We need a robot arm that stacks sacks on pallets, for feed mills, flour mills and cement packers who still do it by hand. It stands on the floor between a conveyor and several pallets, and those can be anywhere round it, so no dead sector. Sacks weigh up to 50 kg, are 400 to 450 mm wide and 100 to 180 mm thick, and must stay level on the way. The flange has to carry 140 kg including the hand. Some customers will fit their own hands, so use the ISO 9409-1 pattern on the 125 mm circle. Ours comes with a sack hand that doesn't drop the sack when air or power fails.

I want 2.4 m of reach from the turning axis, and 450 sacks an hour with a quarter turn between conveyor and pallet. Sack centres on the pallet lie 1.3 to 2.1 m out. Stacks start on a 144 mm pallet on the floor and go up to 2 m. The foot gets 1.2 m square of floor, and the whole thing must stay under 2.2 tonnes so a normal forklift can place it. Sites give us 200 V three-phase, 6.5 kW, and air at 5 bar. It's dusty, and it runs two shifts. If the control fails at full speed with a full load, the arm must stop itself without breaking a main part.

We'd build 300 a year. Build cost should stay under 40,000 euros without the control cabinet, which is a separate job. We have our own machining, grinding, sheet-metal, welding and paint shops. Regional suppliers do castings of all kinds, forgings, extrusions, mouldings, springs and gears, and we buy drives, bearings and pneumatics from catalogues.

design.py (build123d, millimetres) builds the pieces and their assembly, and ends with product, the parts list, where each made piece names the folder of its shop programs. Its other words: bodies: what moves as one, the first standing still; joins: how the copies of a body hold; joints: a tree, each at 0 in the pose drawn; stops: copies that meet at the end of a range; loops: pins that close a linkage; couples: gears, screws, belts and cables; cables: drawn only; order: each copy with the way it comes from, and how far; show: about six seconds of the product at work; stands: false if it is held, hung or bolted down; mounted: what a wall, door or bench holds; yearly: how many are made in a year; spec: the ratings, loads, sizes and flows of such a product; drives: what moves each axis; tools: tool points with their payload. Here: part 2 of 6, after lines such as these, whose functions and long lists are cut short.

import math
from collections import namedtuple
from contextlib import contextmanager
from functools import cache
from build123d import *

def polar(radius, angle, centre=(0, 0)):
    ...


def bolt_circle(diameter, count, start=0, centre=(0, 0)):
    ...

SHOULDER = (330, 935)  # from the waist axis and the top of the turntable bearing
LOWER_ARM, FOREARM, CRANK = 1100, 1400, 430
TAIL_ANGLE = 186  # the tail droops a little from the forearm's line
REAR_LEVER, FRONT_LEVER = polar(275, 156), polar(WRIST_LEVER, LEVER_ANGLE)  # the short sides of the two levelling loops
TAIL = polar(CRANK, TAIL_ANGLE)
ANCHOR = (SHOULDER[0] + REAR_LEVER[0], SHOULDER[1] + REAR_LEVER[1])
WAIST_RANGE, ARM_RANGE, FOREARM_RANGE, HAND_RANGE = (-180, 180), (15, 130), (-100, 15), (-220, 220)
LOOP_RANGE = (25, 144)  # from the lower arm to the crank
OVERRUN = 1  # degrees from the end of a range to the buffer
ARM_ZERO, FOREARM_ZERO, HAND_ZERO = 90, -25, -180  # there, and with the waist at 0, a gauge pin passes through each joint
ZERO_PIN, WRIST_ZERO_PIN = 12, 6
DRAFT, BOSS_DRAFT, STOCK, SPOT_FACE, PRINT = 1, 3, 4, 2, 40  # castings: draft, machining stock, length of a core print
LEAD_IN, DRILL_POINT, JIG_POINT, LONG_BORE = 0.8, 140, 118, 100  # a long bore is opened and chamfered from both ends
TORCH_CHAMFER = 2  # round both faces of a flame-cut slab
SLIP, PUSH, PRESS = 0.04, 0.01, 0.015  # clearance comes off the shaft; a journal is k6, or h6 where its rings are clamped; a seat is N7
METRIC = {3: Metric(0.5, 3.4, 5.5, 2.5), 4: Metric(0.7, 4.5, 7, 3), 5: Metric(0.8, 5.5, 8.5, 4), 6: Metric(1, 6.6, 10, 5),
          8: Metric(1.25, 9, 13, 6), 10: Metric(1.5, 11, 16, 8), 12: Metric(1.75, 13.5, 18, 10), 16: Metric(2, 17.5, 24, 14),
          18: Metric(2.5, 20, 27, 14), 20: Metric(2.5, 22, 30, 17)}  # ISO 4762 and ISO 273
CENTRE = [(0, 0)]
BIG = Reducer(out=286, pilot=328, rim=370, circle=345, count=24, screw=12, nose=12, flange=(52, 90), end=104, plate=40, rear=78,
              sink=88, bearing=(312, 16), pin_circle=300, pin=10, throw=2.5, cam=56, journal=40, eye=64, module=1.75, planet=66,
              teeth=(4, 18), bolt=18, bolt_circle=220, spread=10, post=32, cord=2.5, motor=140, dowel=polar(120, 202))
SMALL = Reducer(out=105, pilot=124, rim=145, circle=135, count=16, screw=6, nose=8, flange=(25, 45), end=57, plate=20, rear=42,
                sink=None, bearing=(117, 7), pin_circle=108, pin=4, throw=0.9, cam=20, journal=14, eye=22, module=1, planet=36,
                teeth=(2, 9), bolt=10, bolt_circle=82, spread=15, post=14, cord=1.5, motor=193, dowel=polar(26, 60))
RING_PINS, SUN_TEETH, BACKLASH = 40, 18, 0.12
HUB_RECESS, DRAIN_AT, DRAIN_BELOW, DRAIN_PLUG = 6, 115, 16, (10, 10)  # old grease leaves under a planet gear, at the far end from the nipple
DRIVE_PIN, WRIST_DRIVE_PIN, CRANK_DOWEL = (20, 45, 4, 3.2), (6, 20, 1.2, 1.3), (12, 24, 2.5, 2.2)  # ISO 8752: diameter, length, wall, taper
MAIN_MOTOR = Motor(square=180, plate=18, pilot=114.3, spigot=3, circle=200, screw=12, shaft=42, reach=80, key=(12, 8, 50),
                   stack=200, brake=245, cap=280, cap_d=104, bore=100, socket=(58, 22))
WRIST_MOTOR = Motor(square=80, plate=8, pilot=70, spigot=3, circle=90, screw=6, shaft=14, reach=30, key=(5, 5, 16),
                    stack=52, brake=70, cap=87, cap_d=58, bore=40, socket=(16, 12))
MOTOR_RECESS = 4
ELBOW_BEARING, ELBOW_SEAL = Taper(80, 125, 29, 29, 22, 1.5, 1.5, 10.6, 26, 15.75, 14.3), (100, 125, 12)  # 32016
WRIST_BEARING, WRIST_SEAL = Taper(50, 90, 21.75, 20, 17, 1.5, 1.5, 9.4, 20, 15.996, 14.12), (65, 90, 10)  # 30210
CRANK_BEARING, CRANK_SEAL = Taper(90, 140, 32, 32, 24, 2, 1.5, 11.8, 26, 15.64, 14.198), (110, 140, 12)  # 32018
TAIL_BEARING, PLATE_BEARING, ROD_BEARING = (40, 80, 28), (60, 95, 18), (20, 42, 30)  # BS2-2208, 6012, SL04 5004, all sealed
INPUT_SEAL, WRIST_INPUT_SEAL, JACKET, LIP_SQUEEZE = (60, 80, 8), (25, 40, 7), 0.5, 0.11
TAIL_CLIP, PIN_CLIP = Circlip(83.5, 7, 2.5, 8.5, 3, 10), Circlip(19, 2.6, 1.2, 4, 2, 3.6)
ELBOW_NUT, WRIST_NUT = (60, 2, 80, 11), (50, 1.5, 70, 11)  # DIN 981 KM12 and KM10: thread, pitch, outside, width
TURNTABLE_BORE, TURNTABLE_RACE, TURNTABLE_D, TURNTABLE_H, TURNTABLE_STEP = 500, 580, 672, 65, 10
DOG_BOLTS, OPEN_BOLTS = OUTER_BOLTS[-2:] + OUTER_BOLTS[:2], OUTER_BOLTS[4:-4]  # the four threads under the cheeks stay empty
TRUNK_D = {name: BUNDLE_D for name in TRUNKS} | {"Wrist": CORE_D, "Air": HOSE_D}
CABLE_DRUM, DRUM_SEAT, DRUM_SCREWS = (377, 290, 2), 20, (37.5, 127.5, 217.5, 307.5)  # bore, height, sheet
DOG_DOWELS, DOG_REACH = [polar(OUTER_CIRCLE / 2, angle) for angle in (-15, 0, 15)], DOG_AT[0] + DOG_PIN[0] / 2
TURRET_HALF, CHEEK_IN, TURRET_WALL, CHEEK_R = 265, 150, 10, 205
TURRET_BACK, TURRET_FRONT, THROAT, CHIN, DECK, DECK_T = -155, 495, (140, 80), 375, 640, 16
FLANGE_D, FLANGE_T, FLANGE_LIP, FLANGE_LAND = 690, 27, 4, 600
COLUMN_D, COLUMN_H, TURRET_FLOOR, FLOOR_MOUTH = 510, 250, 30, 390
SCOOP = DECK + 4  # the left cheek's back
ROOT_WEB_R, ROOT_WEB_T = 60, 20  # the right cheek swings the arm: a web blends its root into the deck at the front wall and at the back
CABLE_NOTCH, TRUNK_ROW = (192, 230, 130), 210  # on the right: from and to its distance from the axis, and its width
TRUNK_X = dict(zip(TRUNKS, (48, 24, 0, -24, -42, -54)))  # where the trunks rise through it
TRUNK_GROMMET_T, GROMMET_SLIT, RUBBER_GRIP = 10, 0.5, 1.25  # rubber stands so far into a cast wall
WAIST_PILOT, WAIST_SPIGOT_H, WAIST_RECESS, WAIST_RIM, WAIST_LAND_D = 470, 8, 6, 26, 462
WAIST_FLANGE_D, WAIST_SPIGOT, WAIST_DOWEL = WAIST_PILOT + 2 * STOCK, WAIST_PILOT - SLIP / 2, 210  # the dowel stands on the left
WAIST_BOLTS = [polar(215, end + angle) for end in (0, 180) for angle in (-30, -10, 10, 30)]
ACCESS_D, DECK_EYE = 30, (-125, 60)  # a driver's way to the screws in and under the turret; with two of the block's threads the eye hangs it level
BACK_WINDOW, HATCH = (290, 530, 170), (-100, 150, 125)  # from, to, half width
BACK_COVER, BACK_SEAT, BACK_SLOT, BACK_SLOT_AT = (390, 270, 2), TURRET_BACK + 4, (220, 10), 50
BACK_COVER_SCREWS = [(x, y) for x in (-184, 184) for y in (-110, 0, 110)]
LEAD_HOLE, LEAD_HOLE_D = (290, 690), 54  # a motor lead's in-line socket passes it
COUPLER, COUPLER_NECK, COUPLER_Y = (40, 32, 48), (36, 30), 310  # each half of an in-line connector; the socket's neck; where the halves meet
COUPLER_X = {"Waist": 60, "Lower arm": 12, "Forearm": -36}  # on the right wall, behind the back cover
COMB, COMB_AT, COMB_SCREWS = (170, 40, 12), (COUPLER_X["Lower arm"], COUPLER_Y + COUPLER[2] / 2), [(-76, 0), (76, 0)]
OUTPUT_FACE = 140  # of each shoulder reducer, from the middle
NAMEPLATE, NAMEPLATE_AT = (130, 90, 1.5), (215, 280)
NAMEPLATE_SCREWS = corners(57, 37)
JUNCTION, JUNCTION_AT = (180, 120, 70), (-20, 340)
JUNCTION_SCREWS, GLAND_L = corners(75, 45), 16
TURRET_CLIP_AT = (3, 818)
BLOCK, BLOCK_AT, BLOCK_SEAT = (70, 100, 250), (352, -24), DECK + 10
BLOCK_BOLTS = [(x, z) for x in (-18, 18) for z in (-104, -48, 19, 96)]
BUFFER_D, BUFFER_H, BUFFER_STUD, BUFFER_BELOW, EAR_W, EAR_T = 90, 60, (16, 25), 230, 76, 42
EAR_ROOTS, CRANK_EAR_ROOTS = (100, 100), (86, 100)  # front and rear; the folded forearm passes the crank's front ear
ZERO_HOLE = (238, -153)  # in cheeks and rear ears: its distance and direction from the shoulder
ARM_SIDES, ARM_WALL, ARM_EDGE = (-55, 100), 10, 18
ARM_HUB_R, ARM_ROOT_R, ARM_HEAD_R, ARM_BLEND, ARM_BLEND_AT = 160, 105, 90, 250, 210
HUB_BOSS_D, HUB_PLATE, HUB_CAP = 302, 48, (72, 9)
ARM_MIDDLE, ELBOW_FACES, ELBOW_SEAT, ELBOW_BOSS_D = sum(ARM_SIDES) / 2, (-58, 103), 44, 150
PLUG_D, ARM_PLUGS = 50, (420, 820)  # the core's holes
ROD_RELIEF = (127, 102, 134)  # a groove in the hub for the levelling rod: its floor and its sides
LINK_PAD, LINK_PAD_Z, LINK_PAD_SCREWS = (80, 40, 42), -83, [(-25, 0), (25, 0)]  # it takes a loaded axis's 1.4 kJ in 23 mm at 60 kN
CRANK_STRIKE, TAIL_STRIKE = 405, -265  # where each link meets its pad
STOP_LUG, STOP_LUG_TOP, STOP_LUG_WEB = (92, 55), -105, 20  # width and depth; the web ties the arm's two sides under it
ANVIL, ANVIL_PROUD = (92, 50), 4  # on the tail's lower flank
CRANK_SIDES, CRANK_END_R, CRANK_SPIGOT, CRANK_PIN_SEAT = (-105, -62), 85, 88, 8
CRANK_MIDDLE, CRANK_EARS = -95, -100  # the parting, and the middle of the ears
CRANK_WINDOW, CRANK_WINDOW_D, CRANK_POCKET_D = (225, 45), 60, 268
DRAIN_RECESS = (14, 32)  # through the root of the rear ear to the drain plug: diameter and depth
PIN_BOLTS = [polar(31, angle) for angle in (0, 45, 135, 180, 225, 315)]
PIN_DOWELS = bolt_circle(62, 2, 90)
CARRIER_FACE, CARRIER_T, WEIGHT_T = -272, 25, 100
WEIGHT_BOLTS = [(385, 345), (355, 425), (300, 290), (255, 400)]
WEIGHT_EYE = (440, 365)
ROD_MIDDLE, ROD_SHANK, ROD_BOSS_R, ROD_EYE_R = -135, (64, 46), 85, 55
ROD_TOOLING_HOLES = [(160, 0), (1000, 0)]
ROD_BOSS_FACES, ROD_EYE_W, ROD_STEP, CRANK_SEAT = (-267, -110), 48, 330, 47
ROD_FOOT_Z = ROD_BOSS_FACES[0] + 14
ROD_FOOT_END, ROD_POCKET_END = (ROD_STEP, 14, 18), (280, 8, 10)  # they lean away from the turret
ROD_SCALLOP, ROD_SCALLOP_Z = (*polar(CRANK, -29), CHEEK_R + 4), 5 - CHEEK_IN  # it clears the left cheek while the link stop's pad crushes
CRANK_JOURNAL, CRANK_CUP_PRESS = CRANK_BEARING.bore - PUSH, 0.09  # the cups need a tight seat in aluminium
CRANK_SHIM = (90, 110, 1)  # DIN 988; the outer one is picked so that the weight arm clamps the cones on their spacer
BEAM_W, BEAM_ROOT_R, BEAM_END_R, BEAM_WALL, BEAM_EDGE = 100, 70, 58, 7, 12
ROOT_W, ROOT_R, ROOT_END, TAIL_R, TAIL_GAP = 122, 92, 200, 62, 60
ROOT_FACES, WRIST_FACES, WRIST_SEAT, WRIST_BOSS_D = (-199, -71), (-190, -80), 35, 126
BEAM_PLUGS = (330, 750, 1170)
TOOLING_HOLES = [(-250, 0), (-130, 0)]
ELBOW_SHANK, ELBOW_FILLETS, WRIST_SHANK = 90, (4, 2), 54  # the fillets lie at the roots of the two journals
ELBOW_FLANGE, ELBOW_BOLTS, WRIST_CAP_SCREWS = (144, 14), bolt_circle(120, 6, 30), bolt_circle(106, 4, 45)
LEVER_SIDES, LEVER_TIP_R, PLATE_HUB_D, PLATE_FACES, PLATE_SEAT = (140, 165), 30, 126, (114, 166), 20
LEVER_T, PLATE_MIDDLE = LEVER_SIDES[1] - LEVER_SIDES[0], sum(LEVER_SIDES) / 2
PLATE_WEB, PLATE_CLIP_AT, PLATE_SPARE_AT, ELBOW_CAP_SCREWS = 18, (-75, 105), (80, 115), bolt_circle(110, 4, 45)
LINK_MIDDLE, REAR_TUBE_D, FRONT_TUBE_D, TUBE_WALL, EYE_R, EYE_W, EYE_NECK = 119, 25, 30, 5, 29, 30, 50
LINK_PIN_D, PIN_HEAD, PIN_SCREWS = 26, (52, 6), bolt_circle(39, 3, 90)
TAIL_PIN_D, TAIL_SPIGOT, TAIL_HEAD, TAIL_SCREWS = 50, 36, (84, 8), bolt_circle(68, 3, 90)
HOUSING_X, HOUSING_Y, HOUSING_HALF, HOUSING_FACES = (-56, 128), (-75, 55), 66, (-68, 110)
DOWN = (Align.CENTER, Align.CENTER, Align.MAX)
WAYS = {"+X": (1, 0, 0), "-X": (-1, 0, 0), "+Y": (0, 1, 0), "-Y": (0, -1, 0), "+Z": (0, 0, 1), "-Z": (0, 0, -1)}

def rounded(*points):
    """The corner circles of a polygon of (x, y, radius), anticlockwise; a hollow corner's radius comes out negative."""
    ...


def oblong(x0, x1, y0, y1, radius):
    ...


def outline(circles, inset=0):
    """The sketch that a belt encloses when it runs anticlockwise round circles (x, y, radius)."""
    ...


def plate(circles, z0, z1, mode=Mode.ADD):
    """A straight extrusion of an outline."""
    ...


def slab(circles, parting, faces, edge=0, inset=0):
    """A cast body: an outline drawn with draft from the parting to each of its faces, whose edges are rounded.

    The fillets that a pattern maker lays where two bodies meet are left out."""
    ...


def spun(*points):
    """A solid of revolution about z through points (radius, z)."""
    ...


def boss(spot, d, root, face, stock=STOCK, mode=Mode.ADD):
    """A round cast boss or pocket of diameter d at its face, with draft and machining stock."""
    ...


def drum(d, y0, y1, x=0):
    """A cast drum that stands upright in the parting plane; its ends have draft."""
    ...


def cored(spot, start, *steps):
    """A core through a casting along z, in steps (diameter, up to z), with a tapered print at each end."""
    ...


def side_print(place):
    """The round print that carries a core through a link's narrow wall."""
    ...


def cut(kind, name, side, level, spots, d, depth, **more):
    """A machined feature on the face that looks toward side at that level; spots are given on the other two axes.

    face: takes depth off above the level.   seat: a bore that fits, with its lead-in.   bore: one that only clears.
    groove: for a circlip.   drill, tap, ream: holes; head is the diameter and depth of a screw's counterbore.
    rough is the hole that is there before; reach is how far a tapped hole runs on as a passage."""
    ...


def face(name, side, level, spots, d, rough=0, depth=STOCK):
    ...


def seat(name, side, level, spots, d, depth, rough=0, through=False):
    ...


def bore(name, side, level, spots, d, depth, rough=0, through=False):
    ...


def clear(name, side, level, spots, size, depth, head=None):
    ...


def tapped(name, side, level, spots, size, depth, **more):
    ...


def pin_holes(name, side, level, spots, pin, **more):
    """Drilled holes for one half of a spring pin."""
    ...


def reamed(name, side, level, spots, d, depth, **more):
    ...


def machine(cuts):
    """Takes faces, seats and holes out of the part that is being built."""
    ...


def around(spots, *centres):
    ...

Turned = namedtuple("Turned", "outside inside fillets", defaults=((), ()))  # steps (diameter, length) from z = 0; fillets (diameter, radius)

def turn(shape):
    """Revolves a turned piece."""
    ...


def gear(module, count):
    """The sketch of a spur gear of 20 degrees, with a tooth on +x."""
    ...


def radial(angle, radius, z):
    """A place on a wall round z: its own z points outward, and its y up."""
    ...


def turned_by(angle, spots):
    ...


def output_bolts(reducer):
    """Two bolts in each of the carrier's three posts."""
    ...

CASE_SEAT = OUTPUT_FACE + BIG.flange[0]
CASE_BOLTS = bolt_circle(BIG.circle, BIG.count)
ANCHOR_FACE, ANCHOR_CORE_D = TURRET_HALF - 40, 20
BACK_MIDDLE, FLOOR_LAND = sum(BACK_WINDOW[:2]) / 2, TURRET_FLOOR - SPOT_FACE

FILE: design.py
TURRET_CUTS = [face("underside", "-Y", -FLANGE_LIP, CENTRE, FLANGE_D + 10, rough=FLOOR_MOUTH),
               seat("turntable seat", "-Y", -FLANGE_LIP, CENTRE, TURNTABLE_D, FLANGE_LIP, rough=FLOOR_MOUTH),
               seat("waist flange seat", "-Y", 0, CENTRE, WAIST_PILOT, WAIST_RECESS, rough=FLOOR_MOUTH),
               reamed("waist flange dowel", "-Y", WAIST_RECESS, [(0, -WAIST_DOWEL)], 16, TURRET_FLOOR - WAIST_RECESS, through=True),
               clear("turntable screws", "-Y", 0, DOG_BOLTS + OPEN_BOLTS, 12, FLANGE_T + 10),
               cut("drill", "dog pins", "-Y", 0, DOG_DOWELS, DRIVE_PIN[0], FLANGE_T, through=True),
               clear("waist flange screws", "-Y", WAIST_RECESS, WAIST_BOLTS, 16, TURRET_FLOOR - WAIST_RECESS),
               bore("anchor pin recess", "+Z", TURRET_HALF, [ANCHOR], PIN_HEAD[0] + 2, TURRET_HALF - ANCHOR_FACE, rough=ANCHOR_CORE_D),
               seat("anchor pin", "+Z", ANCHOR_FACE, [ANCHOR], LINK_PIN_D, ANCHOR_FACE - CHEEK_IN, rough=ANCHOR_CORE_D, through=True),
               tapped("anchor pin screws", "+Z", ANCHOR_FACE, around(PIN_SCREWS, ANCHOR), 5, 13)]
for cheek, way in (("+Z", 1), ("-Z", -1)):
    TURRET_CUTS += [bore("reducer recess", cheek, way * TURRET_HALF, [SHOULDER], BIG.rim + 3, TURRET_HALF - CASE_SEAT - STOCK - 1, rough=BIG.rim - STOCK),
                    bore("reducer shoulder", cheek, way * (CASE_SEAT + STOCK + 1), [SHOULDER], BIG.rim + 3, STOCK + 1, rough=BIG.pilot - 2 * STOCK),
                    seat("reducer seat", cheek, way * CASE_SEAT, [SHOULDER], BIG.pilot, CASE_SEAT - CHEEK_IN, rough=BIG.pilot - 2 * STOCK, through=True),
                    tapped("reducer screws", cheek, way * CASE_SEAT, around(CASE_BOLTS, SHOULDER), BIG.screw, 26)]
TURRET_HOLES = [tapped("buffer block", "+Y", BLOCK_SEAT, around(BLOCK_BOLTS, BLOCK_AT), 16, BLOCK_SEAT - DECK + DECK_T, through=True),
                tapped("lifting eye", "+Y", DECK + 2, [DECK_EYE], 16, DECK_T + 2, through=True),
                tapped("back cover", "-X", BACK_SEAT, [(BACK_MIDDLE + y, z) for z, y in BACK_COVER_SCREWS], 5, TURRET_WALL, through=True),
                *[reamed("zero pin", cheek, way * TURRET_HALF, [polar(*ZERO_HOLE, SHOULDER)], ZERO_PIN, TURRET_HALF - CHEEK_IN, through=True) for cheek, way in (("+Z", 1), ("-Z", -1))],
                tapped("nameplate", "+Z", TURRET_HALF, around(NAMEPLATE_SCREWS, NAMEPLATE_AT), 4, TURRET_WALL, through=True),
                tapped("conduit clip", "-Z", CHEEK_IN, [TURRET_CLIP_AT], 6, TURRET_WALL, through=True),
                clear("junction box", "-Z", -TURRET_HALF, around(JUNCTION_SCREWS, JUNCTION_AT), 5, TURRET_WALL),
                clear("socket comb", "+Z", TURRET_HALF, around(COMB_SCREWS, COMB_AT), 5, TURRET_WALL)]


def turret_outline(way):
    """The right cheek rises to the levelling rod's anchor; the left is scooped out for the crank pin."""
    back = [(60, 900, 25), (60, SCOOP, 90), (TURRET_BACK, SCOOP, 28)] if way < 0 else [(ANCHOR[0] - 55, ANCHOR[1], 25), (TURRET_BACK, DECK + 110, 80)]
    lower = rounded(*back, (TURRET_BACK, 0, 26), (THROAT[0], 0, 26), (*THROAT, 60), (TURRET_FRONT, CHIN, 50), (TURRET_FRONT, 900, 25))[1:-1]
    return [*lower, (TURRET_FRONT + 60, SHOULDER[1] - 145, -60), (*SHOULDER, CHEEK_R), *([(*ANCHOR, 52)] if way > 0 else [])]


@cache
def turret_skin():
    with BuildPart() as skin:
        for way in (1, -1):
            add(slab(turret_outline(way), 0, [way * TURRET_HALF], edge=12))
        add(drum(FLANGE_D, -FLANGE_LIP - 3 * STOCK, FLANGE_T + 9))
        add(drum(COLUMN_D, 0, COLUMN_H))
    return skin.part


@cache
def turret_core():
    """The room for the waist motor, the hollow cheeks and the gap between them."""
    with BuildPart() as core:
        for way in (1, -1):
            add(slab(turret_outline(way), 0, [way * (TURRET_HALF - TURRET_WALL)], edge=6, inset=TURRET_WALL))
        add(drum(COLUMN_D - 2 * TURRET_WALL, 0, COLUMN_H - TURRET_WALL))
        split(bisect_by=Plane((0, TURRET_FLOOR, 0), z_dir=(0, 1, 0)))
        plate(oblong(-FLANGE_D, FLANGE_D, DECK - DECK_T, 2 * DECK, 10), -CHEEK_IN - TURRET_WALL, CHEEK_IN + TURRET_WALL, Mode.SUBTRACT)
        for solid in ((*SHOULDER, CHEEK_R - 3), (*ANCHOR, 46)):
            plate([solid], -TURRET_HALF, TURRET_HALF, Mode.SUBTRACT)
        add(slab(oblong(TURRET_BACK - 60, TURRET_FRONT + 100, DECK, SHOULDER[1] + CHEEK_R + 60, 20), 0, (-CHEEK_IN, CHEEK_IN), edge=8))
        toe = CHEEK_IN - ROOT_WEB_R
        for wall, way in ((TURRET_FRONT, 1), (TURRET_BACK, -1)):  # the root webs run out through the core's prints
            with BuildSketch(Plane.YZ.offset(wall - way * ROOT_WEB_T)):
                with Locations((DECK + toe * math.tan(math.radians(DRAFT)) + ROOT_WEB_R, toe)):
                    Rectangle(ROOT_WEB_R, ROOT_WEB_R, align=(Align.MAX, Align.MIN))
                    Circle(ROOT_WEB_R, mode=Mode.SUBTRACT)
            extrude(amount=way * CHEEK_IN, mode=Mode.SUBTRACT)
        with Locations((BLOCK_AT[0], BLOCK_SEAT - 6, BLOCK_AT[1])):
            Box(BLOCK[0] + 10, 12, BLOCK[2] + 10, mode=Mode.SUBTRACT)  # a level pad for the buffer block
        for spots, low, high in ((DOG_BOLTS, FLANGE_T + 20, DECK + PRINT), (WAIST_BOLTS, COLUMN_H - PRINT, DECK + PRINT)):
            with BuildPart():
                with BuildSketch(Plane.XZ.offset(-high)):
                    with Locations(*spots):
                        Circle(ACCESS_D / 2)
                extrude(amount=high - low)
                add(turret_skin(), mode=Mode.INTERSECT)
        with BuildPart():  # a flat seat for the back cover
            add(slab(oblong(TURRET_BACK - 60, 0, BACK_MIDDLE - BACK_COVER[1] / 2 - 8, BACK_MIDDLE + BACK_COVER[1] / 2 + 8, 10), 0, (-BACK_COVER[0] / 2 - 5, BACK_COVER[0] / 2 + 5)))
            split(bisect_by=Plane.YZ.offset(BACK_SEAT), keep=Keep.BOTTOM)
        add(slab(oblong(TURRET_BACK - 70, TURRET_BACK + 60, *BACK_WINDOW[:2], 30), 0, (-BACK_WINDOW[2], BACK_WINDOW[2]), edge=24))
        with BuildSketch(Plane.XZ.offset(-DECK)):
            with Locations((sum(HATCH[:2]) / 2, 0)):
                RectangleRounded(HATCH[1] - HATCH[0], 2 * HATCH[2], 30)
        extrude(amount=2 * DECK_T, both=True)
        rim, under = FLANGE_D / 2 + 1, -FLANGE_LIP - STOCK
        with Locations(Rot(-90, 0, 0)):  # the core stands on a print as wide as the flange
            add(spun((0, under), (rim, under), (rim + 14, under - 4), (rim + 14, under - PRINT), (0, under - PRINT - 20)))
        add(drum(FLOOR_MOUTH, -PRINT, 2 * TURRET_FLOOR))
        with BuildSketch(Plane.XZ):
            with Locations((0, CABLE_NOTCH[1] / 2)):
                RectangleRounded(CABLE_NOTCH[2], CABLE_NOTCH[1], 12)
        extrude(amount=TURRET_FLOOR + 5, both=True)
        wide, narrow, step = BIG.rim - STOCK, BIG.pilot - 2 * STOCK, CASE_SEAT + STOCK
        cored(SHOULDER, -TURRET_HALF, (wide, -step), (narrow, step), (wide, TURRET_HALF))
        cored(LEAD_HOLE, -TURRET_HALF, (LEAD_HOLE_D, TURRET_HALF))
        cored(ANCHOR, CHEEK_IN, (ANCHOR_CORE_D, ANCHOR_FACE + STOCK), (PIN_HEAD[0] - STOCK, TURRET_HALF))
    return core.part


def make_turret():
    with BuildPart() as turret:
        add(turret_skin())
        add(turret_core(), mode=Mode.SUBTRACT)
        with BuildSketch(Plane.XZ.offset(-FLANGE_T)):
            Circle(FLANGE_D)
            Circle(FLANGE_LAND / 2, mode=Mode.SUBTRACT)
        extrude(amount=-12, mode=Mode.SUBTRACT)  # the land under the screw heads
        with BuildSketch(Plane.XZ.offset(-FLOOR_LAND)):
            Circle(WAIST_LAND_D / 2)
        extrude(amount=-12, mode=Mode.SUBTRACT)  # and the one inside
        machine(TURRET_CUTS + TURRET_HOLES)
    return turret.part


def make_back_cover():
    with BuildPart() as cover:
        with BuildSketch():
            RectangleRounded(*BACK_COVER[:2], 12)
            with Locations(*BACK_COVER_SCREWS):
                Circle(METRIC[5].clear / 2, mode=Mode.SUBTRACT)
            with Locations((BACK_SLOT_AT, 0)):
                SlotOverall(*BACK_SLOT, rotation=90, mode=Mode.SUBTRACT)  # it lets air to the waist motor
        extrude(amount=BACK_COVER[2])
    return cover.part


def cable_window():
    """In the waist flange, under the turret's notch. It leaves the spigot whole."""
    near, far, width = CABLE_NOTCH
    return rounded((width / 2, -near, 12), (-width / 2, -near, 12), (-width / 2, 11 - far, 12), (0, -far - 3, 200), (width / 2, 11 - far, 12))


def make_trunk_grommet():
    """The trunks are laid in through its slits; then it is squeezed into the waist flange's window, and keeps them off the iron."""
    near, far, _ = CABLE_NOTCH
    with BuildPart() as grommet:
        with BuildSketch():
            add(outline(cable_window(), -RUBBER_GRIP))
            for name, d in TRUNK_D.items():
                with Locations((TRUNK_X[name], -TRUNK_ROW)):
                    Circle(d / 2, mode=Mode.SUBTRACT)
                    Rectangle(GROMMET_SLIT, far - near, align=(Align.CENTER, Align.MAX), mode=Mode.SUBTRACT)
        extrude(amount=TRUNK_GROMMET_T)
    return grommet.part


SOCKET_COMB_CUTS = [tapped("screws", "-Y", 0, COMB_SCREWS, 5, 13)]


def make_socket_comb():
    """It holds the sockets of the three motor leads by their necks against the turret's wall."""
    length, depth, thick = COMB
    with BuildPart() as comb:
        with BuildSketch():
            add(outline(oblong(-length / 2, length / 2, 0, depth, 2)))
            with Locations(*[(x - COMB_AT[0], 0) for x in COUPLER_X.values()]):
                Rectangle(COUPLER_NECK[0] + 0.4, 2 * COUPLER_NECK[1] + 0.4, mode=Mode.SUBTRACT)
        extrude(amount=thick / 2, both=True)
        machine(SOCKET_COMB_CUTS)
    return comb.part


def make_nameplate():
    with BuildPart() as nameplate:
        with BuildSketch():
            RectangleRounded(*NAMEPLATE[:2], 4)
            with Locations(*NAMEPLATE_SCREWS):
                Circle(METRIC[4].clear / 2, mode=Mode.SUBTRACT)
        extrude(amount=NAMEPLATE[2])
    return nameplate.part


BUFFER_SPOTS = [(SHOULDER[1] - BUFFER_BELOW - BLOCK_SEAT, middle - BLOCK_AT[1]) for middle in (ARM_MIDDLE, CRANK_EARS)]
BUFFER_BLOCK_CUTS = [clear("deck screws", "+Y", BLOCK[1], BLOCK_BOLTS, 16, BLOCK[1], head=16),
                     tapped("buffers", "+X", BLOCK[0] / 2, BUFFER_SPOTS, BUFFER_STUD[0], BLOCK[0], through=True)]


def make_buffer_block():
    with BuildPart() as block:
        Box(*BLOCK, align=(Align.CENTER, Align.MIN, Align.CENTER))
        machine(BUFFER_BLOCK_CUTS)
    return block.part


# ======== Motor flanges, drawn at their heights over the reducer's output face, and input gears, each drawn from its toothed end

FLANGE_EYE_D, FLANGE_ROOM_D, FLANGE_ROOF = 68, 304, BIG.end + 8
GREASE_PORT = (-130, 0)
SEAL_SEAT, FLANGE_PARTING = BIG.motor - 16, BIG.motor + STOCK / 2
MOTOR_FLANGE_CUTS = [face("reducer side", "-Z", BIG.flange[1], CENTRE, BIG.rim + 10, rough=FLANGE_ROOM_D),
                     seat("reducer pilot", "-Z", BIG.flange[1], CENTRE, BIG.pilot, BIG.end - BIG.flange[1] + 1, rough=FLANGE_ROOM_D),
                     face("motor side", "+Z", BIG.motor, CENTRE, BIG.rim + 10, rough=100),
                     face("middle", "+Z", BIG.motor, CENTRE, 110, rough=FLANGE_EYE_D),
                     clear("reducer screws", "+Z", BIG.motor, CASE_BOLTS, BIG.screw, BIG.motor - BIG.flange[1]),
                     seat("motor pilot", "+Z", BIG.motor, CENTRE, MAIN_MOTOR.pilot, MOTOR_RECESS, rough=FLANGE_EYE_D),
                     seat("seal seat", "+Z", BIG.motor - MOTOR_RECESS, CENTRE, INPUT_SEAL[1], BIG.motor - MOTOR_RECESS - SEAL_SEAT, rough=FLANGE_EYE_D),
                     tapped("motor screws", "+Z", BIG.motor, bolt_circle(MAIN_MOTOR.circle, 4, 45), MAIN_MOTOR.screw, 20),
                     tapped("grease port", "+Z", BIG.motor, [GREASE_PORT], 6, BIG.motor - FLANGE_ROOF, through=True)]
WAIST_FLANGE_CUTS = [c._replace(d={"motor side": WAIST_FLANGE_D + 20, "reducer side": CABLE_DRUM[0] + 20}.get(c.name, c.d)) for c in MOTOR_FLANGE_CUTS] + [
    tapped("turret screws", "+Z", BIG.motor, WAIST_BOLTS, 16, WAIST_RIM, through=True),
    reamed("dowel", "+Z", BIG.motor, [(0, WAIST_DOWEL)], 16, 16, point=JIG_POINT)]
DRUM_SEAT_D = CABLE_DRUM[0] - 0.2
DRUM_SCREW_PLACES = [radial(angle, DRUM_SEAT_D / 2, BIG.flange[1] + DRUM_SEAT / 2) for angle in DRUM_SCREWS]
DRUM_SCREW_HOLE = tapped("drum screw", "+Z", 0, CENTRE, 6, 13)


@cache
def flange_skin(rim_d=None):
    with BuildPart() as skin:
        add(slab([(0, 0, BIG.rim / 2)], FLANGE_PARTING, (BIG.flange[1] - STOCK, BIG.motor + STOCK)))
        if rim_d:
            add(slab([(0, 0, CABLE_DRUM[0] / 2 + STOCK - 1.5)], BIG.motor - WAIST_RIM, [BIG.flange[1] - STOCK]))
            add(slab([(0, 0, rim_d / 2)], FLANGE_PARTING, (BIG.motor - WAIST_RIM, BIG.motor + STOCK)))
            add(slab(cable_window(), BIG.motor - WAIST_RIM, [BIG.motor + STOCK]), mode=Mode.SUBTRACT)
        boss((0, 0), FLANGE_ROOM_D, BIG.flange[1] - STOCK, FLANGE_ROOF, stock=0, mode=Mode.SUBTRACT)
        fillet(skin.edges().filter_by(GeomType.CIRCLE).filter_by_position(Axis.Z, FLANGE_ROOF - 0.1, FLANGE_ROOF + 0.1), 4)
    return skin.part


@cache
def flange_core():
    with BuildPart() as core:
        cored((0, 0), FLANGE_ROOF, (FLANGE_EYE_D, BIG.motor + STOCK))
    return core.part


def make_motor_flange():
    with BuildPart() as flange:
        add(flange_skin())
        add(flange_core(), mode=Mode.SUBTRACT)
        machine(MOTOR_FLANGE_CUTS)
    return flange.part


def spigot(d, end, root):
    """Cuts a rim back to a spigot with a lead-in, from its end to its root."""
    r = d / 2
    add(spun((r - LEAD_IN, end), (r + 10, end), (r + 10, root), (r, root), (r, end + math.copysign(LEAD_IN, root - end))), mode=Mode.SUBTRACT)


def make_waist_flange():
    """Its spigot is ground with the reducer's pilot, and its seat in the turret with the turntable's, so that the pin ring runs true."""
    with BuildPart() as flange:
        add(flange_skin(WAIST_FLANGE_D))
        add(flange_core(), mode=Mode.SUBTRACT)
        machine(WAIST_FLANGE_CUTS)
        spigot(DRUM_SEAT_D, BIG.flange[1], BIG.flange[1] + DRUM_SEAT)
        spigot(WAIST_SPIGOT, BIG.motor, BIG.motor - WAIST_SPIGOT_H)
        with Locations(*DRUM_SCREW_PLACES):
            machine([DRUM_SCREW_HOLE])
    return flange.part


def input_gear_shape(reducer, motor, hub_d, neck_d, screw=None):
    """Teeth, a neck for the hob to run out, and a hub that takes the motor's shaft and runs in the lip seal."""
    width, length, socket = reducer.teeth[1] - reducer.teeth[0], reducer.motor - 6 - reducer.teeth[0], motor.reach - 6
    outside = [(reducer.module * (SUN_TEETH + 2), width), (neck_d, length - width - socket - 12), (hub_d, socket + 12)]
    core = [(METRIC[screw].head + 1, screw + 1), (METRIC[screw].clear, length - socket - screw - 1)] if screw else [(0, length - socket)]
    return Turned(outside, [*core, (motor.shaft, socket)])


def length_of(shape):
    return sum(length for _, length in shape.outside)


def keyway(motor):
    """Width, reach from the axis and length of the DIN 6885 keyway in an input gear's hub."""
    return motor.key[0], motor.shaft / 2 + 0.4 * motor.key[1] + 0.2, motor.key[2] + 4


INPUT_GEAR = input_gear_shape(BIG, MAIN_MOTOR, INPUT_SEAL[0], 26, screw=8)
WRIST_GEAR = input_gear_shape(SMALL, WRIST_MOTOR, WRIST_INPUT_SEAL[0], 15)
WRIST_GEAR_CUTS = [tapped("set screw", "-X", -WRIST_INPUT_SEAL[0] / 2, [(0, length_of(WRIST_GEAR) - 17)], 5, 7, through=True)]


def make_input_gear(shape=INPUT_GEAR, reducer=BIG, motor=MAIN_MOTOR, cuts=()):
    width, reach, length = keyway(motor)
    with BuildPart() as pinion:
        turn(shape)
        with BuildSketch():
            Circle(shape.outside[0][0])
            add(gear(reducer.module, SUN_TEETH), mode=Mode.SUBTRACT)
        extrude(amount=shape.outside[0][1], mode=Mode.SUBTRACT)
        with Locations((reach / 2, 0, length_of(shape))):
            Box(reach, width, length, align=DOWN, mode=Mode.SUBTRACT)
        machine(cuts)
    return pinion.part


def make_wrist_gear():
    return make_input_gear(WRIST_GEAR, SMALL, WRIST_MOTOR, WRIST_GEAR_CUTS)


# ======== Lower arm and crank

HUB_FACE = OUTPUT_FACE + HUB_RECESS
ARM_OUTLINE = [(0, 0, ARM_HUB_R), (ARM_BLEND_AT, -ARM_ROOT_R - ARM_BLEND, -ARM_BLEND), (LOWER_ARM, 0, ARM_HEAD_R),
               (ARM_BLEND_AT, ARM_ROOT_R + ARM_BLEND, -ARM_BLEND)]
ELBOW = [(LOWER_ARM, 0)]
HUB_VENT_D, ELBOW_CORE_D, ELBOW_WAIST_D = 40, 115, 96


def hub_cuts(side):
    """Where a link sits on its reducer."""
    way = WAYS[side][2]
    return [face("hub", side, way * HUB_FACE, CENTRE, HUB_BOSS_D + 10, rough=HUB_CAP[0] - 2 * STOCK),
            seat("reducer seat", side, way * HUB_FACE, CENTRE, BIG.out, HUB_RECESS, rough=HUB_CAP[0] - 2 * STOCK),
            seat("sealing cap", side, way * OUTPUT_FACE, CENTRE, HUB_CAP[0], HUB_CAP[1] + 3, rough=HUB_CAP[0] - 2 * STOCK),
            tapped("reducer bolts", side, way * OUTPUT_FACE, output_bolts(BIG), BIG.bolt, 36),
            pin_holes("drive pin", side, way * OUTPUT_FACE, [(BIG.dowel[0], way * BIG.dowel[1])], DRIVE_PIN, point=JIG_POINT),
            cut("drill", "grease way", side, way * OUTPUT_FACE, [(DRAIN_AT, 0)], 8, DRAIN_BELOW + 2, point=JIG_POINT),
            tapped("drain port", "+X", HUB_BOSS_D / 2 + 2, [(0, way * (OUTPUT_FACE - DRAIN_BELOW))], DRAIN_PLUG[0], 14, reach=HUB_BOSS_D / 2 - DRAIN_AT + 4, point=JIG_POINT)]


def bearing_cuts(spots, faces, boss_d, bearing, depth, rough, press=2 * PRESS):
    """Both faces of a boss, each with the seat of a bearing."""
    return [c for side, level in zip(("-Z", "+Z"), faces)
            for c in (face("bearing boss", side, level, spots, boss_d + 10, rough), seat("bearing seat", side, level, spots, bearing[1] - press, depth, rough))]


def ear_outline(way, limit, root):
    """An ear on a hub, ahead of the block or behind it, which meets its buffer just past that end of the range."""
    near, tip = way * (BLOCK_AT[0] - SHOULDER[0]) + BLOCK[0] / 2 + BUFFER_H, -BUFFER_BELOW - BUFFER_D / 2
    ear = [(near, -70, 10), (near, tip, 10), (near + EAR_T, tip, 25), (near + root, -70, 60), (ARM_HUB_R - 40, 40, 10)]
    return rounded(*[(*turned_by(way * OVERRUN - limit, [(way * x, y)])[0], r) for x, y, r in ear][::way])


def stop_ears(parting, middle, limits, depths):
    for way, limit, root in zip((1, -1), limits, depths):
        add(slab(ear_outline(way, limit, root), parting, (middle - EAR_W / 2, middle + EAR_W / 2), edge=5))


def zero_hole(side, middle, angle):
    """The hole in the rear ear that lines up with the cheek's when the link stands at that angle."""
    return reamed("zero pin", side, middle + WAYS[side][2] * EAR_W / 2, [polar(ZERO_HOLE[0], ZERO_HOLE[1] - angle)], ZERO_PIN, 20, point=JIG_POINT)


def on_flank(first, second, x, middle):
    """The place at x on the straight flank that runs from one circle of an outline to the next; its z points outward."""
    (a, ra), (b, rb) = ((Vector(cx, cy, middle), r) for cx, cy, r in (first, second))
    out = (b - a).normalized().rotate(Axis.Z, -math.degrees(math.acos((ra - rb) / (b - a).length)))
    start, end = a + out * ra, b + out * rb
    return Plane(start + (end - start) * ((x - start.X) / (end.X - start.X)), x_dir=end - start, z_dir=out).location


ARM_PLUG_PLACES = [on_flank(*ARM_OUTLINE[1:3], x, ARM_MIDDLE) for x in ARM_PLUGS]
CRANK_END = (CRANK, 0)
CRANK_OUTLINE, TAIL_OUTLINE = [(0, 0, ARM_HUB_R), (*CRANK_END, CRANK_END_R)], [(*TAIL, TAIL_R), (0, 0, ROOT_R)]
STOP_LUG_ROOT = ARM_SIDES[0] + ARM_EDGE
ANVIL_FACE = on_flank(*TAIL_OUTLINE, TAIL_STRIKE, STOP_LUG_ROOT) * Pos(0, 0, ANVIL_PROUD)
STRIKES = [Rot(0, 0, LOOP_RANGE[0] - OVERRUN) * on_flank(*CRANK_OUTLINE, CRANK_STRIKE, STOP_LUG_ROOT),
           Pos(*ELBOW[0]) * Rot(0, 0, LOOP_RANGE[1] + OVERRUN - TAIL_ANGLE) * ANVIL_FACE]
STOP_LUG_FACES = [at * Pos(0, 0, LINK_PAD[2]) * Rot(0, 180, 0) for at in STRIKES]
LINK_PAD_PLACES = [at * Rot(DRAFT, 0, 0) * Pos(0, LINK_PAD_Z - STOP_LUG_ROOT) for at in STOP_LUG_FACES]
LINK_PAD_THREADS = tapped("pad screws", "+Z", 0, LINK_PAD_SCREWS, 6, 15)


def behind(place, *circles):
    """An outline of circles that are given along a flank, and by their depth behind it."""
    return [(*tuple((place * Pos(along, 0, -depth)).position)[:2], radius) for along, depth, radius in circles]

def buttress(place, width, depth):
    return behind(place, (5 - width / 2, 5, 5), (width / 2 - 5, 5, 5), (0, depth - 20, 20))


LOWER_ARM_CUTS = hub_cuts("+Z") + bearing_cuts(ELBOW, ELBOW_FACES, ELBOW_BOSS_D, ELBOW_BEARING, ELBOW_SEAT, ELBOW_CORE_D) + [zero_hole("+Z", ARM_MIDDLE, ARM_ZERO)]


@cache
def lower_arm_skin():
    with BuildPart() as skin:
        add(slab(ARM_OUTLINE, ARM_MIDDLE, ARM_SIDES, ARM_EDGE))
        boss((0, 0), HUB_BOSS_D, ARM_SIDES[1] - ARM_EDGE, HUB_FACE)
        for level in ELBOW_FACES:
            boss(ELBOW[0], ELBOW_BOSS_D, ARM_MIDDLE, level)
        stop_ears(ARM_MIDDLE, ARM_MIDDLE, ARM_RANGE, EAR_ROOTS)
        for place in STOP_LUG_FACES:
            add(slab(buttress(place, *STOP_LUG), STOP_LUG_ROOT, [STOP_LUG_TOP], edge=2))
    return skin.part


@cache
def lower_arm_core():
    left, right = ELBOW_FACES
    with BuildPart() as core:
        add(slab(ARM_OUTLINE, ARM_MIDDLE, (ARM_SIDES[0] + ARM_WALL, ARM_SIDES[1] - ARM_WALL), ARM_EDGE - ARM_WALL, ARM_WALL))
        boss((0, 0), HUB_BOSS_D - 2 * ARM_EDGE, ARM_MIDDLE, OUTPUT_FACE - HUB_PLATE, stock=0)
        plate([(*ELBOW[0], ELBOW_BOSS_D / 2), (LOWER_ARM + ARM_EDGE, 0, ARM_HEAD_R)], left, right, Mode.SUBTRACT)
        for place in STOP_LUG_FACES:
            plate(behind(place, (0, 0, STOP_LUG_WEB / 2), (0, STOP_LUG[1], STOP_LUG_WEB / 2)), *ARM_SIDES, Mode.SUBTRACT)
        cored((0, 0), ARM_SIDES[0], (HUB_VENT_D, 0), (HUB_CAP[0] - 2 * STOCK, HUB_FACE + STOCK))
        cored(ELBOW[0], left - STOCK, (ELBOW_CORE_D, ARM_MIDDLE - 6), (ELBOW_WAIST_D, ARM_MIDDLE + 6), (ELBOW_CORE_D, right + STOCK))
        for place in ARM_PLUG_PLACES:
            side_print(place)
    return core.part


@cache
def rod_relief_core():
    floor, *sides = ROD_RELIEF
    with BuildPart() as core:
        extrude(Plane.YZ * outline(oblong(floor, 2 * ARM_HUB_R, *sides, 12)), ARM_HUB_R, both=True)
        add(lower_arm_skin(), mode=Mode.INTERSECT)
    return core.part


def make_lower_arm():
    with BuildPart() as arm:
        add(lower_arm_skin())
        add([lower_arm_core(), rod_relief_core()], mode=Mode.SUBTRACT)
        machine(LOWER_ARM_CUTS)
        with Locations(*LINK_PAD_PLACES):
            machine([LINK_PAD_THREADS])
    return arm.part


CRANK_PAD = CRANK_SIDES[1] - SPOT_FACE
CRANK_CUTS = [
    cut("drill", "drain recess", "+X", HUB_BOSS_D / 2 + 2 + DRAIN_RECESS[1], [(0, DRAIN_BELOW - OUTPUT_FACE)], *DRAIN_RECESS, point=JIG_POINT),
    *hub_cuts("-Z"),
    face("pin boss", "-Z", CRANK_SIDES[0], [CRANK_END], 140),
    seat("pin seat", "-Z", CRANK_SIDES[0], [CRANK_END], CRANK_SPIGOT, CRANK_PIN_SEAT),
    bore("screw pad", "+Z", CRANK_SIDES[1], [CRANK_END], 90, SPOT_FACE),
    clear("pin screws", "+Z", CRANK_PAD, around(PIN_BOLTS, CRANK_END), 12, CRANK_PAD - CRANK_SIDES[0] - CRANK_PIN_SEAT),
    pin_holes("pin dowels", "-Z", CRANK_SIDES[0] + CRANK_PIN_SEAT, around(PIN_DOWELS, CRANK_END), CRANK_DOWEL),
    zero_hole("-Z", CRANK_EARS, FOREARM_ZERO + TAIL_ANGLE)]


@cache
def crank_skin():
    with BuildPart() as skin:
        add(slab(CRANK_OUTLINE, CRANK_MIDDLE, (CRANK_SIDES[0] + 1, CRANK_SIDES[1]), edge=6))
        boss((0, 0), HUB_BOSS_D, CRANK_MIDDLE, -HUB_FACE)
        boss(CRANK_END, 130, CRANK_MIDDLE, CRANK_SIDES[0])
        stop_ears(CRANK_MIDDLE, CRANK_EARS, [TAIL_ANGLE + limit for limit in FOREARM_RANGE], CRANK_EAR_ROOTS)
    return skin.part


@cache
def crank_core():
    with BuildPart() as core:
        add(slab([(0, 0, CRANK_POCKET_D / 2)], CRANK_SIDES[1], [HUB_PLATE - OUTPUT_FACE], edge=8))
        cored((0, 0), -HUB_FACE - STOCK, (HUB_CAP[0] - 2 * STOCK, CRANK_MIDDLE), (CRANK_POCKET_D - 20, CRANK_SIDES[1]))
        cored(CRANK_WINDOW, CRANK_SIDES[0] + 1, (CRANK_WINDOW_D, CRANK_SIDES[1]))
    return core.part


def make_crank():
    with BuildPart() as crank:
        add(crank_skin())
        add(crank_core(), mode=Mode.SUBTRACT)
        machine(CRANK_CUTS)
    return crank.part


CRANK_PIN_L = CRANK_SIDES[0] - CARRIER_FACE + 2 * CRANK_PIN_SEAT
CRANK_PIN = Turned([(CRANK_SPIGOT - SLIP, CRANK_PIN_SEAT + 0.5), (CRANK_JOURNAL, CRANK_PIN_L - 2 * CRANK_PIN_SEAT - 1), (CRANK_SPIGOT - SLIP, CRANK_PIN_SEAT + 0.5)])
CRANK_PIN_CUTS = [c for side, level in (("-Z", 0), ("+Z", CRANK_PIN_L))
                  for c in (tapped("screws", side, level, PIN_BOLTS, 12, 27), pin_holes("dowels", side, level, PIN_DOWELS, CRANK_DOWEL))]


def make_turned(shape, cuts=()):
    with BuildPart() as piece:
        turn(shape)
        machine(cuts)
    return piece.part


def make_crank_pin():
    return make_turned(CRANK_PIN, CRANK_PIN_CUTS)


def seal_ring(bearing, seal, length):
    """It spaces a bearing's cone, and the lip seal runs on it."""
    return Turned([(seal[0], length)], [(bearing[0] + 0.1, length)])


CRANK_RING = seal_ring(CRANK_BEARING, CRANK_SEAL, CRANK_SIDES[0] - ROD_BOSS_FACES[1] + CRANK_SEAT - CRANK_BEARING[2] - CRANK_SHIM[2])
ELBOW_RING = seal_ring(ELBOW_BEARING, ELBOW_SEAL, ELBOW_FACES[0] - ROOT_FACES[1] + ELBOW_SEAT - ELBOW_BEARING[2])
WRIST_RING = seal_ring(WRIST_BEARING, WRIST_SEAL, HOUSING_FACES[0] - WRIST_FACES[1] + WRIST_SEAT - WRIST_BEARING[2])


def cone_spacer(bearing, faces, depth, wall):
    """It lies between two cones and is ground to the measured pair, so that they have their preload when clamped tight."""
    length = faces[1] - faces[0] - 2 * (depth - bearing.width + bearing.cone)
    return Turned([(bearing.bore + 2 * wall, length)], [(bearing.bore + 0.2, length)])


CRANK_SPACER = cone_spacer(CRANK_BEARING, ROD_BOSS_FACES, CRANK_SEAT, 6)
ELBOW_SPACER = cone_spacer(ELBOW_BEARING, ELBOW_FACES, ELBOW_SEAT, 5)
WRIST_SPACER = cone_spacer(WRIST_BEARING, WRIST_FACES, WRIST_SEAT, 4)


def make_crank_spacer():
    return make_turned(CRANK_SPACER)


def make_elbow_spacer():
    return make_turned(ELBOW_SPACER)


def make_wrist_spacer():
    return make_turned(WRIST_SPACER)


def make_crank_ring():
    return make_turned(CRANK_RING)


def make_elbow_ring():
    return make_turned(ELBOW_RING)


def make_wrist_ring():
    return make_turned(WRIST_RING)


WEIGHT_ARM_HOLES = [tapped("weight screws", "+Z", 0, WEIGHT_BOLTS, 20, CARRIER_T, through=True)]
WEIGHT_ARM_CUTS = [seat("pin seat", "+Z", 0, [CRANK_END], CRANK_SPIGOT, CRANK_PIN_SEAT)]
WEIGHT_ARM_PIN_HOLES = [clear("pin screws", "+Z", -CRANK_PIN_SEAT, around(PIN_BOLTS, CRANK_END), 12, CARRIER_T - CRANK_PIN_SEAT),
                        pin_holes("pin dowels", "+Z", -CRANK_PIN_SEAT, around(PIN_DOWELS, CRANK_END), CRANK_DOWEL)]


def make_weight_arm():
    with BuildPart() as arm:
        plate([(*CRANK_END, 72), (400, 320, 48), (360, 425, 45), (255, 400, 45)], -CARRIER_T, 0)
        machine(WEIGHT_ARM_HOLES + WEIGHT_ARM_CUTS + WEIGHT_ARM_PIN_HOLES)
    return arm.part


WEIGHT_OUTLINE = rounded((290, 230, 20), (480, 375, 20), (305, 650, 120), (40, 650, 120), (-80, 540, 30), (50, 365, 30))
WEIGHT_EYE_PLACE = on_flank(*WEIGHT_OUTLINE[:2], WEIGHT_EYE[0], -WEIGHT_T / 2)
WEIGHT_EYE_HOLE = tapped("lifting eye", "+Z", 0, CENTRE, 20, 30)
COUNTERWEIGHT_CUTS = [clear("screws", "+Z", 0, WEIGHT_BOLTS, 20, WEIGHT_T)]


def make_counterweight():
    with BuildPart() as weight:
        plate(WEIGHT_OUTLINE, -WEIGHT_T, 0)
        chamfer(weight.faces().filter_by(Plane.XY).edges(), TORCH_CHAMFER)
        machine(COUNTERWEIGHT_CUTS)
        with Locations(WEIGHT_EYE_PLACE):
            machine([WEIGHT_EYE_HOLE])
    return weight.part


def eye_cuts(spots, middle, width, bearing, clip, rough):
    """A sealed bearing between a shoulder and a circlip."""
    top, above = middle + width / 2, middle + bearing[2] / 2
    return [seat("eye seat", "+Z", top, spots, bearing[1] - 2 * PRESS, (width + bearing[2]) / 2, rough),
            cut("groove", "circlip groove", "+Z", above + clip.thick + 0.1, spots, clip.groove, clip.thick + 0.1, rough=bearing[1])]


ROD_CORE_D, ROD_EYE_CORE_D = 128, 70
PUSH_ROD_CUTS = bearing_cuts(CENTRE, ROD_BOSS_FACES, 2 * ROD_BOSS_R, CRANK_BEARING, CRANK_SEAT, ROD_CORE_D, CRANK_CUP_PRESS) + [
    face("eye", "+Z", ROD_MIDDLE + ROD_EYE_W / 2, ELBOW, 2 * ROD_EYE_R + 10, ROD_EYE_CORE_D),
    *eye_cuts(ELBOW, ROD_MIDDLE, ROD_EYE_W, TAIL_BEARING, TAIL_CLIP, ROD_EYE_CORE_D)]
PUSH_ROD_HOLES = [clear("tooling holes", "+Z", ROD_MIDDLE + ROD_SHANK[1] / 2, ROD_TOOLING_HOLES, 6, ROD_SHANK[1])]


@cache
def push_rod_skin():
    half, thick = ROD_SHANK[0] / 2, ROD_SHANK[1] / 2
    with BuildPart() as skin:
        shank = [(0, 0, 66), (ROD_STEP + 30, -half - 300, -300), (LOWER_ARM, 0, half - 2), (ROD_STEP + 30, half + 300, -300)]
        add(slab(shank, ROD_MIDDLE, (ROD_MIDDLE - thick, ROD_MIDDLE + thick), edge=8))
        add(slab([(0, 0, 64), ROD_FOOT_END], ROD_MIDDLE, [ROD_FOOT_Z], edge=6))  # the wide foot
        add(slab([(135, 5, 34), ROD_POCKET_END], ROD_BOSS_FACES[0], [ROD_MIDDLE - 4], edge=8), mode=Mode.SUBTRACT)
        boss(ROD_SCALLOP[:2], 2 * ROD_SCALLOP[2], ROD_BOSS_FACES[0], ROD_SCALLOP_Z, stock=0, mode=Mode.SUBTRACT)
        add(slab([(0, 0, ROD_BOSS_R)], ROD_MIDDLE, (ROD_BOSS_FACES[0] - STOCK, ROD_BOSS_FACES[1] + STOCK)))
        add(slab([(*ELBOW[0], ROD_EYE_R)], ROD_MIDDLE, (ROD_MIDDLE - ROD_EYE_W / 2, ROD_MIDDLE + ROD_EYE_W / 2 + STOCK)))
    return skin.part


@cache
def push_rod_core():
    with BuildPart() as core:
        cored((0, 0), ROD_BOSS_FACES[0] - STOCK, (ROD_CORE_D, ROD_BOSS_FACES[1] + STOCK))
        cored(ELBOW[0], ROD_MIDDLE - ROD_EYE_W / 2, (ROD_EYE_CORE_D, ROD_MIDDLE + ROD_EYE_W / 2 + STOCK))
    return core.part


def make_push_rod():
    with BuildPart() as rod:
        add(push_rod_skin())
        add(push_rod_core(), mode=Mode.SUBTRACT)
        machine(PUSH_ROD_CUTS + PUSH_ROD_HOLES)
    return rod.part


# ======== Forearm

WRIST = [(FOREARM, 0)]
BEAM_OUTLINE = [(FOREARM, 0, BEAM_END_R), (0, 0, BEAM_ROOT_R)]
ROOT_OUTLINE = [*TAIL_OUTLINE, (ROOT_END - 20, -56, 20), (ROOT_END - 20, 56, 20), (0, 0, ROOT_R)]
BEAM_PLUG_PLACES = [on_flank(*BEAM_OUTLINE, x, ROD_MIDDLE) for x in BEAM_PLUGS]
WRIST_CORE_D, WRIST_WAIST_D = 81, 62
ROOT_SPAN = ROOT_FACES[1] - ROOT_FACES[0]
FOREARM_HOLES = [clear("tooling holes", side, ROD_MIDDLE + way * ROOT_W / 2, TOOLING_HOLES, 6, 14) for side, way in (("+Z", 1), ("-Z", -1))]
FOREARM_CUTS = bearing_cuts(WRIST, WRIST_FACES, WRIST_BOSS_D, WRIST_BEARING, WRIST_SEAT, WRIST_CORE_D) + [
    *[face("elbow boss", side, level, CENTRE, ELBOW_BOSS_D + 10) for side, level in zip(("-Z", "+Z"), ROOT_FACES)],
    *[face("tail boss", side, level, [TAIL], 100) for side, level in zip(("-Z", "+Z"), ROOT_FACES)],
    seat("elbow shaft", "+Z", ROOT_FACES[1], CENTRE, ELBOW_SHANK, ROOT_SPAN, ELBOW_SHANK - 6, through=True),
    seat("tail pin", "+Z", ROOT_FACES[1], [TAIL], TAIL_PIN_D, ROOT_SPAN, TAIL_PIN_D - 6, through=True),
    tapped("elbow shaft screws", "-Z", ROOT_FACES[0], ELBOW_BOLTS, 10, 20),
    tapped("wrist cap screws", "-Z", WRIST_FACES[0], around(WRIST_CAP_SCREWS, *WRIST), 5, 13),
    tapped("tail pin screws", "+Z", ROOT_FACES[1], around(TAIL_SCREWS, TAIL), 6, 15)]


def about_middle(width):
    return (ROD_MIDDLE - width / 2, ROD_MIDDLE + width / 2)


def anvil():
    """It fills the right side of the tail's channel, and meets the link stop's pad."""
    return slab(buttress(ANVIL_FACE, *ANVIL), about_middle(TAIL_GAP)[1], [LINK_PAD_Z + LINK_PAD[1] / 2], edge=2)


@cache
def forearm_skin():
    with BuildPart() as skin:
        add(slab(BEAM_OUTLINE, ROD_MIDDLE, about_middle(BEAM_W), BEAM_EDGE))
        add(slab(ROOT_OUTLINE, ROD_MIDDLE, about_middle(ROOT_W), edge=10))
        add(anvil())
        add(slab([(*WRIST[0], WRIST_BOSS_D / 2)], ROD_MIDDLE, (WRIST_FACES[0] - STOCK, WRIST_FACES[1] + STOCK)))
        for side, level in zip(about_middle(ROOT_W), ROOT_FACES):
            boss((0, 0), ELBOW_BOSS_D, side, level)
            boss(TAIL, 90, side, level)
    return skin.part


@cache
def forearm_core():
    """The hollow beam, and the channel under the tail in which the push rod swings."""
    left, right = WRIST_FACES
    with BuildPart() as core:
        add(slab([(FOREARM - 115, 0, BEAM_END_R + 1), (125, 0, BEAM_ROOT_R - 1)], ROD_MIDDLE, about_middle(BEAM_W - 2 * BEAM_WALL), 6, BEAM_WALL))
        for place in BEAM_PLUG_PLACES:
            side_print(place)
        channel = rounded((TAIL[0] + 70, -150, 15), (-66, -150, 15), (-66, 68, 15), (TAIL[0] + 70, 17, 15))
        add(slab(channel, ROD_MIDDLE, about_middle(ROOT_W - 24), edge=6))
        add(anvil(), mode=Mode.SUBTRACT)
        add(slab(oblong(TAIL[0] - 100, TAIL[0] + 100, -160, 75, 15), ROD_MIDDLE, about_middle(TAIL_GAP), edge=6))
        cored((0, 0), ROOT_FACES[0] - STOCK, (ELBOW_SHANK - 6, ROOT_FACES[1] + STOCK))
        cored(TAIL, ROOT_FACES[0] - STOCK, (TAIL_PIN_D - 6, ROOT_FACES[1] + STOCK))
        cored(WRIST[0], left - STOCK, (WRIST_CORE_D, ROD_MIDDLE - 5), (WRIST_WAIST_D, ROD_MIDDLE + 5), (WRIST_CORE_D, right + STOCK))
    return core.part


def make_forearm():
    with BuildPart() as forearm:
        add(forearm_skin())
        add(forearm_core(), mode=Mode.SUBTRACT)
        machine(FOREARM_CUTS + FOREARM_HOLES)
    return forearm.part


TAIL_SHOULDER = (ROOT_SPAN - TAIL_BEARING[2]) / 2
TAIL_PIN = Turned([TAIL_HEAD, (TAIL_PIN_D - SLIP, TAIL_SHOULDER), (TAIL_BEARING[0] + PRESS, TAIL_BEARING[2] - 1), (TAIL_SPIGOT - SLIP, 39)])
TAIL_SLEEVE = Turned([(TAIL_PIN_D - SLIP, TAIL_SHOULDER)], [(TAIL_SPIGOT, 39), (METRIC[12].clear, TAIL_SHOULDER - 39)])
TAIL_PIN_CUTS = [clear("keeper screws", "-Z", 0, [(x, -y) for x, y in TAIL_SCREWS], 6, TAIL_HEAD[1]),
                 tapped("end screw", "+Z", length_of(TAIL_PIN), CENTRE, 12, 24)]


def make_tail_pin():
    return make_turned(TAIL_PIN, TAIL_PIN_CUTS)


def make_tail_sleeve():
    return make_turned(TAIL_SLEEVE)


ELBOW_NUT_SEAT = PLATE_FACES[1] - PLATE_SEAT + PLATE_BEARING[2]
# The waist's peak torque bends the shaft with 5.6 kN m (110 MPa); its stop with 12 kN m (240 MPa), which is half of what the cones bear
ELBOW_JOURNALS, ELBOW_STEPS = (ELBOW_BEARING.bore - PUSH, PLATE_BEARING[0] - PUSH), (ROOT_FACES[1] - ELBOW_FILLETS[0] - 1, ELBOW_FACES[1] - 2)
ELBOW_SHAFT = Turned([ELBOW_FLANGE, (ELBOW_SHANK - SLIP, ELBOW_STEPS[0] - ROOT_FACES[0]), (ELBOW_JOURNALS[0], ELBOW_STEPS[1] - ELBOW_STEPS[0]),
                      (ELBOW_JOURNALS[1], ELBOW_NUT_SEAT - 5 - ELBOW_STEPS[1]), (ELBOW_NUT[0] - 3, 4), (ELBOW_NUT[0], 14)], fillets=list(zip(ELBOW_JOURNALS, ELBOW_FILLETS)))
ELBOW_SHAFT_CUTS = [clear("flange screws", "-Z", 0, ELBOW_BOLTS, 10, ELBOW_FLANGE[1])]


def make_elbow_shaft():
    return make_turned(ELBOW_SHAFT, ELBOW_SHAFT_CUTS)


# ======== Levelling links

PLATE_CORE_D = 86
PLATE_PINS = [REAR_LEVER, FRONT_LEVER]
ELBOW_PLATE_CUTS = bearing_cuts(CENTRE, PLATE_FACES, PLATE_HUB_D, PLATE_BEARING, PLATE_SEAT, PLATE_CORE_D) + [
    face("pin bosses", "+Z", LEVER_SIDES[1], PLATE_PINS, 2 * LEVER_TIP_R + 4),
    seat("pin seats", "+Z", LEVER_SIDES[1], PLATE_PINS, LINK_PIN_D, LEVER_T, through=True),
    tapped("pin screws", "+Z", LEVER_SIDES[1], around(PIN_SCREWS, *PLATE_PINS), 5, 13),
    tapped("cap screws", "+Z", PLATE_FACES[1], ELBOW_CAP_SCREWS, 5, 13),
    tapped("conduit clip", "+Z", PLATE_MIDDLE + PLATE_WEB / 2, [PLATE_CLIP_AT, PLATE_SPARE_AT], 6, PLATE_WEB, through=True)]


@cache
def elbow_plate_skin():
    with BuildPart() as skin:
        triangle = [(0, 0, PLATE_HUB_D / 2 + 6), (*FRONT_LEVER, LEVER_TIP_R + 3), (*REAR_LEVER, LEVER_TIP_R + 3)]
        add(slab(triangle, PLATE_MIDDLE, (PLATE_MIDDLE - PLATE_WEB / 2, PLATE_MIDDLE + PLATE_WEB / 2), edge=4))
        add(slab([(0, 0, PLATE_HUB_D / 2)], PLATE_MIDDLE, (PLATE_FACES[0] - STOCK, PLATE_FACES[1] + STOCK)))
        for spot in PLATE_PINS:
            boss(spot, PIN_HEAD[0] + 2, PLATE_MIDDLE, LEVER_SIDES[0], stock=0)
            boss(spot, PIN_HEAD[0] + 2, PLATE_MIDDLE, LEVER_SIDES[1])
    return skin.part


@cache
def elbow_plate_core():
    with BuildPart() as core:
        cored((0, 0), PLATE_FACES[0] - STOCK, (PLATE_CORE_D, PLATE_FACES[1] + STOCK))
    return core.part


def make_elbow_plate():
    with BuildPart() as triangle:
        add(elbow_plate_skin())
        add(elbow_plate_core(), mode=Mode.SUBTRACT)
        machine(ELBOW_PLATE_CUTS)
    return triangle.part


PLATE_GAP = PLATE_FACES[1] - PLATE_FACES[0] - 2 * PLATE_SEAT
PLATE_SPACER = Turned([(70, PLATE_GAP)], [(PLATE_BEARING[0] + 0.2, PLATE_GAP)])
ELBOW_COLLAR = Turned([(ELBOW_SEAL[0], length_of(ELBOW_RING) - 4), (PLATE_SPACER.outside[0][0], 4)],
                      [(ELBOW_RING.inside[0][0], length_of(ELBOW_RING) - 12), (PLATE_SPACER.inside[0][0], 12)])
CAP_SPIGOT, CAP_T = 1.8, 6
ELBOW_CAP = Turned([(PLATE_BEARING[1] - 0.1, CAP_SPIGOT), (PLATE_HUB_D - 2, CAP_T), (92, 10)], [(86, CAP_SPIGOT + 13), (0, 3)])
WRIST_CAP = Turned([(WRIST_BEARING[1] - 0.1, CAP_SPIGOT), (WRIST_BOSS_D - 6, CAP_T)], [(80, CAP_SPIGOT + 2), (0, CAP_T - 2)])
ELBOW_CAP_CUTS = [clear("screws", "+Z", CAP_SPIGOT + CAP_T, ELBOW_CAP_SCREWS, 5, CAP_T)]
WRIST_CAP_CUTS = [clear("screws", "+Z", CAP_SPIGOT + CAP_T, WRIST_CAP_SCREWS, 5, CAP_T)]


def make_plate_spacer():
    return make_turned(PLATE_SPACER)


def make_elbow_collar():
    """The right seal runs on it, and it carries the nut's force over the shaft's step to the cones."""
    return make_turned(ELBOW_COLLAR)


def make_elbow_cap():
    return make_turned(ELBOW_CAP, ELBOW_CAP_CUTS)


def make_wrist_cap():
    return make_turned(WRIST_CAP, WRIST_CAP_CUTS)


EYE_HALF = FRONT_TUBE_D / 2 + 4  # of the neck, which leaves room for the weld
EYE_OUTLINE = [(0, 0, EYE_R), (30, -EYE_HALF - 17, -17), (EYE_NECK - 1.5, 1.5 - EYE_HALF, 1.5), (EYE_NECK - 1.5, EYE_HALF - 1.5, 1.5), (30, EYE_HALF + 17, -17)]
